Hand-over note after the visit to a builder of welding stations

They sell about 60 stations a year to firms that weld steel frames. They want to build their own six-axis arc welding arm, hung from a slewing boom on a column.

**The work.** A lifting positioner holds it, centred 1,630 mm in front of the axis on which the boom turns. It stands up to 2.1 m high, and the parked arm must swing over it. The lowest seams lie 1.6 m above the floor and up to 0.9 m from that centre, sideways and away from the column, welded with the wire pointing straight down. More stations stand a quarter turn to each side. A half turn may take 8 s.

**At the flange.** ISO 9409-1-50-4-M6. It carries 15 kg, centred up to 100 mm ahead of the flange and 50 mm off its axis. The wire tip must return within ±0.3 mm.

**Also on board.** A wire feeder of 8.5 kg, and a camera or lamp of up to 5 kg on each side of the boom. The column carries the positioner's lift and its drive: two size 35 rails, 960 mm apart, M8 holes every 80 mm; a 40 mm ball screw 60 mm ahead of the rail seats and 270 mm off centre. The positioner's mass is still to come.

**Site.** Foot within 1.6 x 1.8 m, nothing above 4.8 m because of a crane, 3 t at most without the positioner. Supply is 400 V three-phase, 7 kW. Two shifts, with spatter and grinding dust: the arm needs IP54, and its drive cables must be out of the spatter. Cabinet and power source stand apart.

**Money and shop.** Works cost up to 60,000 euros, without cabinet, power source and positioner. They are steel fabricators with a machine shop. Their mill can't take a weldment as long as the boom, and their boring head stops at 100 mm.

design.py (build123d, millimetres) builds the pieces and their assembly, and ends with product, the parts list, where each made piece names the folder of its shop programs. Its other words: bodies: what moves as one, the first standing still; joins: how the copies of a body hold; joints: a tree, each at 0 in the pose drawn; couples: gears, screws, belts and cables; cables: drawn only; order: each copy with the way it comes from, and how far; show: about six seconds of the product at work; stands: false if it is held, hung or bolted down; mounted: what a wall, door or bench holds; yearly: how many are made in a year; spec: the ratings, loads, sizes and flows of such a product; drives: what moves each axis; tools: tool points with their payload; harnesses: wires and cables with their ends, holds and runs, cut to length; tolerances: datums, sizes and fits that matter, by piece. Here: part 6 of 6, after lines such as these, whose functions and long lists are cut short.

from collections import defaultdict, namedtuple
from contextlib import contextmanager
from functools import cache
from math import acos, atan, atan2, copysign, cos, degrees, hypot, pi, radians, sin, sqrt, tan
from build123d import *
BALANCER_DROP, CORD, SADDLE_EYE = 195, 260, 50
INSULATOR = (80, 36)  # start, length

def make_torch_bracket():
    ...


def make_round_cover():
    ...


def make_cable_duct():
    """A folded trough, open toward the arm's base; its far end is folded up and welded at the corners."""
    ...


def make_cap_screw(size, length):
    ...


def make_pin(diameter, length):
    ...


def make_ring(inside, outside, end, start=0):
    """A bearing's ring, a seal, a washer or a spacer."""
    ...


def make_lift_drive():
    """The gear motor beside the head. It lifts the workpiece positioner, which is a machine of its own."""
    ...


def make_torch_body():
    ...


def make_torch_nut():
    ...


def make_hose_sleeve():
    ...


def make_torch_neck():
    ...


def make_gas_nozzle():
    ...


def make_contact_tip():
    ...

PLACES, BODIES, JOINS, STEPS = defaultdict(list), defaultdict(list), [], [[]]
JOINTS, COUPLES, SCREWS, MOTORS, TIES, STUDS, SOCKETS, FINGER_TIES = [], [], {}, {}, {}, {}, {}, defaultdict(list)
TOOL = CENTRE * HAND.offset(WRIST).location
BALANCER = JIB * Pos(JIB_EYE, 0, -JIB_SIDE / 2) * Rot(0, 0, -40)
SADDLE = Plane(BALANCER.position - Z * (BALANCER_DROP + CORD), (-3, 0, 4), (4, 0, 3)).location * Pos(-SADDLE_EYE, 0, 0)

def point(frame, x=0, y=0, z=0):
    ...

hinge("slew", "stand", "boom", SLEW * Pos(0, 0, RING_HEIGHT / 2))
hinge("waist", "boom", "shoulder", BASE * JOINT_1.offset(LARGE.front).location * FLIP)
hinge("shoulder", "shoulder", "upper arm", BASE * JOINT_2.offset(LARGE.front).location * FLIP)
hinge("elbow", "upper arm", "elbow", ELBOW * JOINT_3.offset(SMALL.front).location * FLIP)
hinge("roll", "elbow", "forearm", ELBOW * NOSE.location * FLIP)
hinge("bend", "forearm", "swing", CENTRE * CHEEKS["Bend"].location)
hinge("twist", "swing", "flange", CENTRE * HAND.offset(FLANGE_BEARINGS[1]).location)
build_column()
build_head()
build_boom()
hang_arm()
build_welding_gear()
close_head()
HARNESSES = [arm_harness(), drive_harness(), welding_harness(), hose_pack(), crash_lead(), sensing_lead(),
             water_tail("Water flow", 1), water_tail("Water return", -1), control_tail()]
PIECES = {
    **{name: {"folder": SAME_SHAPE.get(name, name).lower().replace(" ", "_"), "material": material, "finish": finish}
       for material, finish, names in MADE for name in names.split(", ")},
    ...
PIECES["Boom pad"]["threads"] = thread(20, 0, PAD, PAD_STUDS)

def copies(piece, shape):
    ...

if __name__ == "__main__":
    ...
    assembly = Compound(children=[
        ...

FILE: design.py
        *copies("Torch bracket", make_torch_bracket()),  # Torch bracket
        *copies("Dowel 4x12", make_pin(4, 12)),  # Dowel 4x12
        *copies("Cap screw M5x25", make_cap_screw(5, 25)),  # Cap screw M5x25
        *copies("Torch body", make_torch_body()),  # Torch body
        *copies("Hose sleeve", make_hose_sleeve()),  # Hose sleeve
        *copies("Torch nut", make_torch_nut()),  # Torch nut
        *copies("Torch neck", make_torch_neck()),  # Torch neck
        *copies("Neck insulator", make_ring(20, 30, INSULATOR[1])),  # Neck insulator
        *copies("Contact tip", make_contact_tip()),  # Contact tip
        *copies("Gas nozzle", make_gas_nozzle()),  # Gas nozzle
        *copies("Cable duct", make_cable_duct()),  # Cable duct
        *copies("Dark round cover", make_round_cover()),  # Dark round cover
        *copies("Boom end cover", make_round_cover()),  # Boom end cover
        *copies("Lift drive", make_lift_drive()),  # Lift drive
        *copies("Cap screw M12x35", make_cap_screw(12, 35)),  # Cap screw M12x35
    ])

# Rated and peak torque in N m at the joint, and degrees a second. The slew's come from its two gear motors together; its drive names the master.
RATINGS = {"slew": (3000, 6000, 30), "waist": (980, 2450, 185), "shoulder": (980, 2450, 185), "elbow": (410, 1200, 175),
           "roll": (50, 140, 500), "bend": (38, 95, 540), "twist": (20, 45, 530)}
# The nested shafts couple the wrist: motor 5 also turns with roll, motor 6 with roll and bend. The controller adds these angles;
# "with" and the couples name one axis each
# To hold the twist while the wrist bends at full speed, motor 6 runs at 4500 rpm; where both move against each other, they share its 6000.
# Axis 5's gear carries the twist torque too: 58 N m with both rated loads, 140 at both peaks. Its motor gives 62 and 180 there.
CARRIED = {"bend": "roll", "twist": "bend"}

# All screws, set screws and nuts get thread locker. Reducers, motors, plates and covers of the arm are bedded on liquid gasket,
# and the motors have shaft seals. The deck is shimmed flat on the head's frame. None of this is drawn
product = {
    "name": "Six-axis arc welding robot arm on a slewing boom",
    "yearly": 60,
    "pieces": PIECES,
    "bodies": BODIES,
    "joins": JOINS,
    "joints": JOINTS,
    "couples": COUPLES,
    "drives": [{"joint": name, "by": MOTORS[name][0], "rated": rated, "peak": peak, "speed": speed, "brake": True,
                **({"with": CARRIED[name]} if name in CARRIED else {})} for name, (rated, peak, speed) in RATINGS.items()],
    "tools": [{"on": "Tool flange-1", "at": point(TOOL), "payload_kg": 15}],
    "harnesses": HARNESSES,
    "cables": [{"d": 2.5, "finish": "steel", "through": [["boom", point(BALANCER, z=-BALANCER_DROP), [0, 0, -1]],
                                                         ["saddle", point(SADDLE, SADDLE_EYE), [0, 0, -1]]]}],  # the balancer's cord
    "order": STEPS[0],
    "tolerances": {"together": [["Elbow housing", "Motor plate"]]},
    "stands": False,
    "mounted": ["Column foot-1"],
    "show": [
        {"move": {"slew": 90, "shoulder": 20, "elbow": -35, "bend": -30}, "seconds": 1.5},
        {"move": {"waist": -25, "shoulder": 28, "elbow": -68, "roll": 25, "bend": -35, "twist": -45}, "seconds": 0.7},
        {"move": {"waist": 25, "roll": -25, "twist": 45}, "seconds": 2, "steady": True},
        {"move": {"waist": 0, "shoulder": 45, "elbow": -20, "roll": 0, "bend": -70, "twist": 0}, "seconds": 0.7},
        {"move": {"slew": 0, "shoulder": 0, "elbow": 0, "bend": 0}, "seconds": 1.2}],
    "spec": {"grams": 2450000, "volts": 400, "watts": 7000, "ip": 54},
}
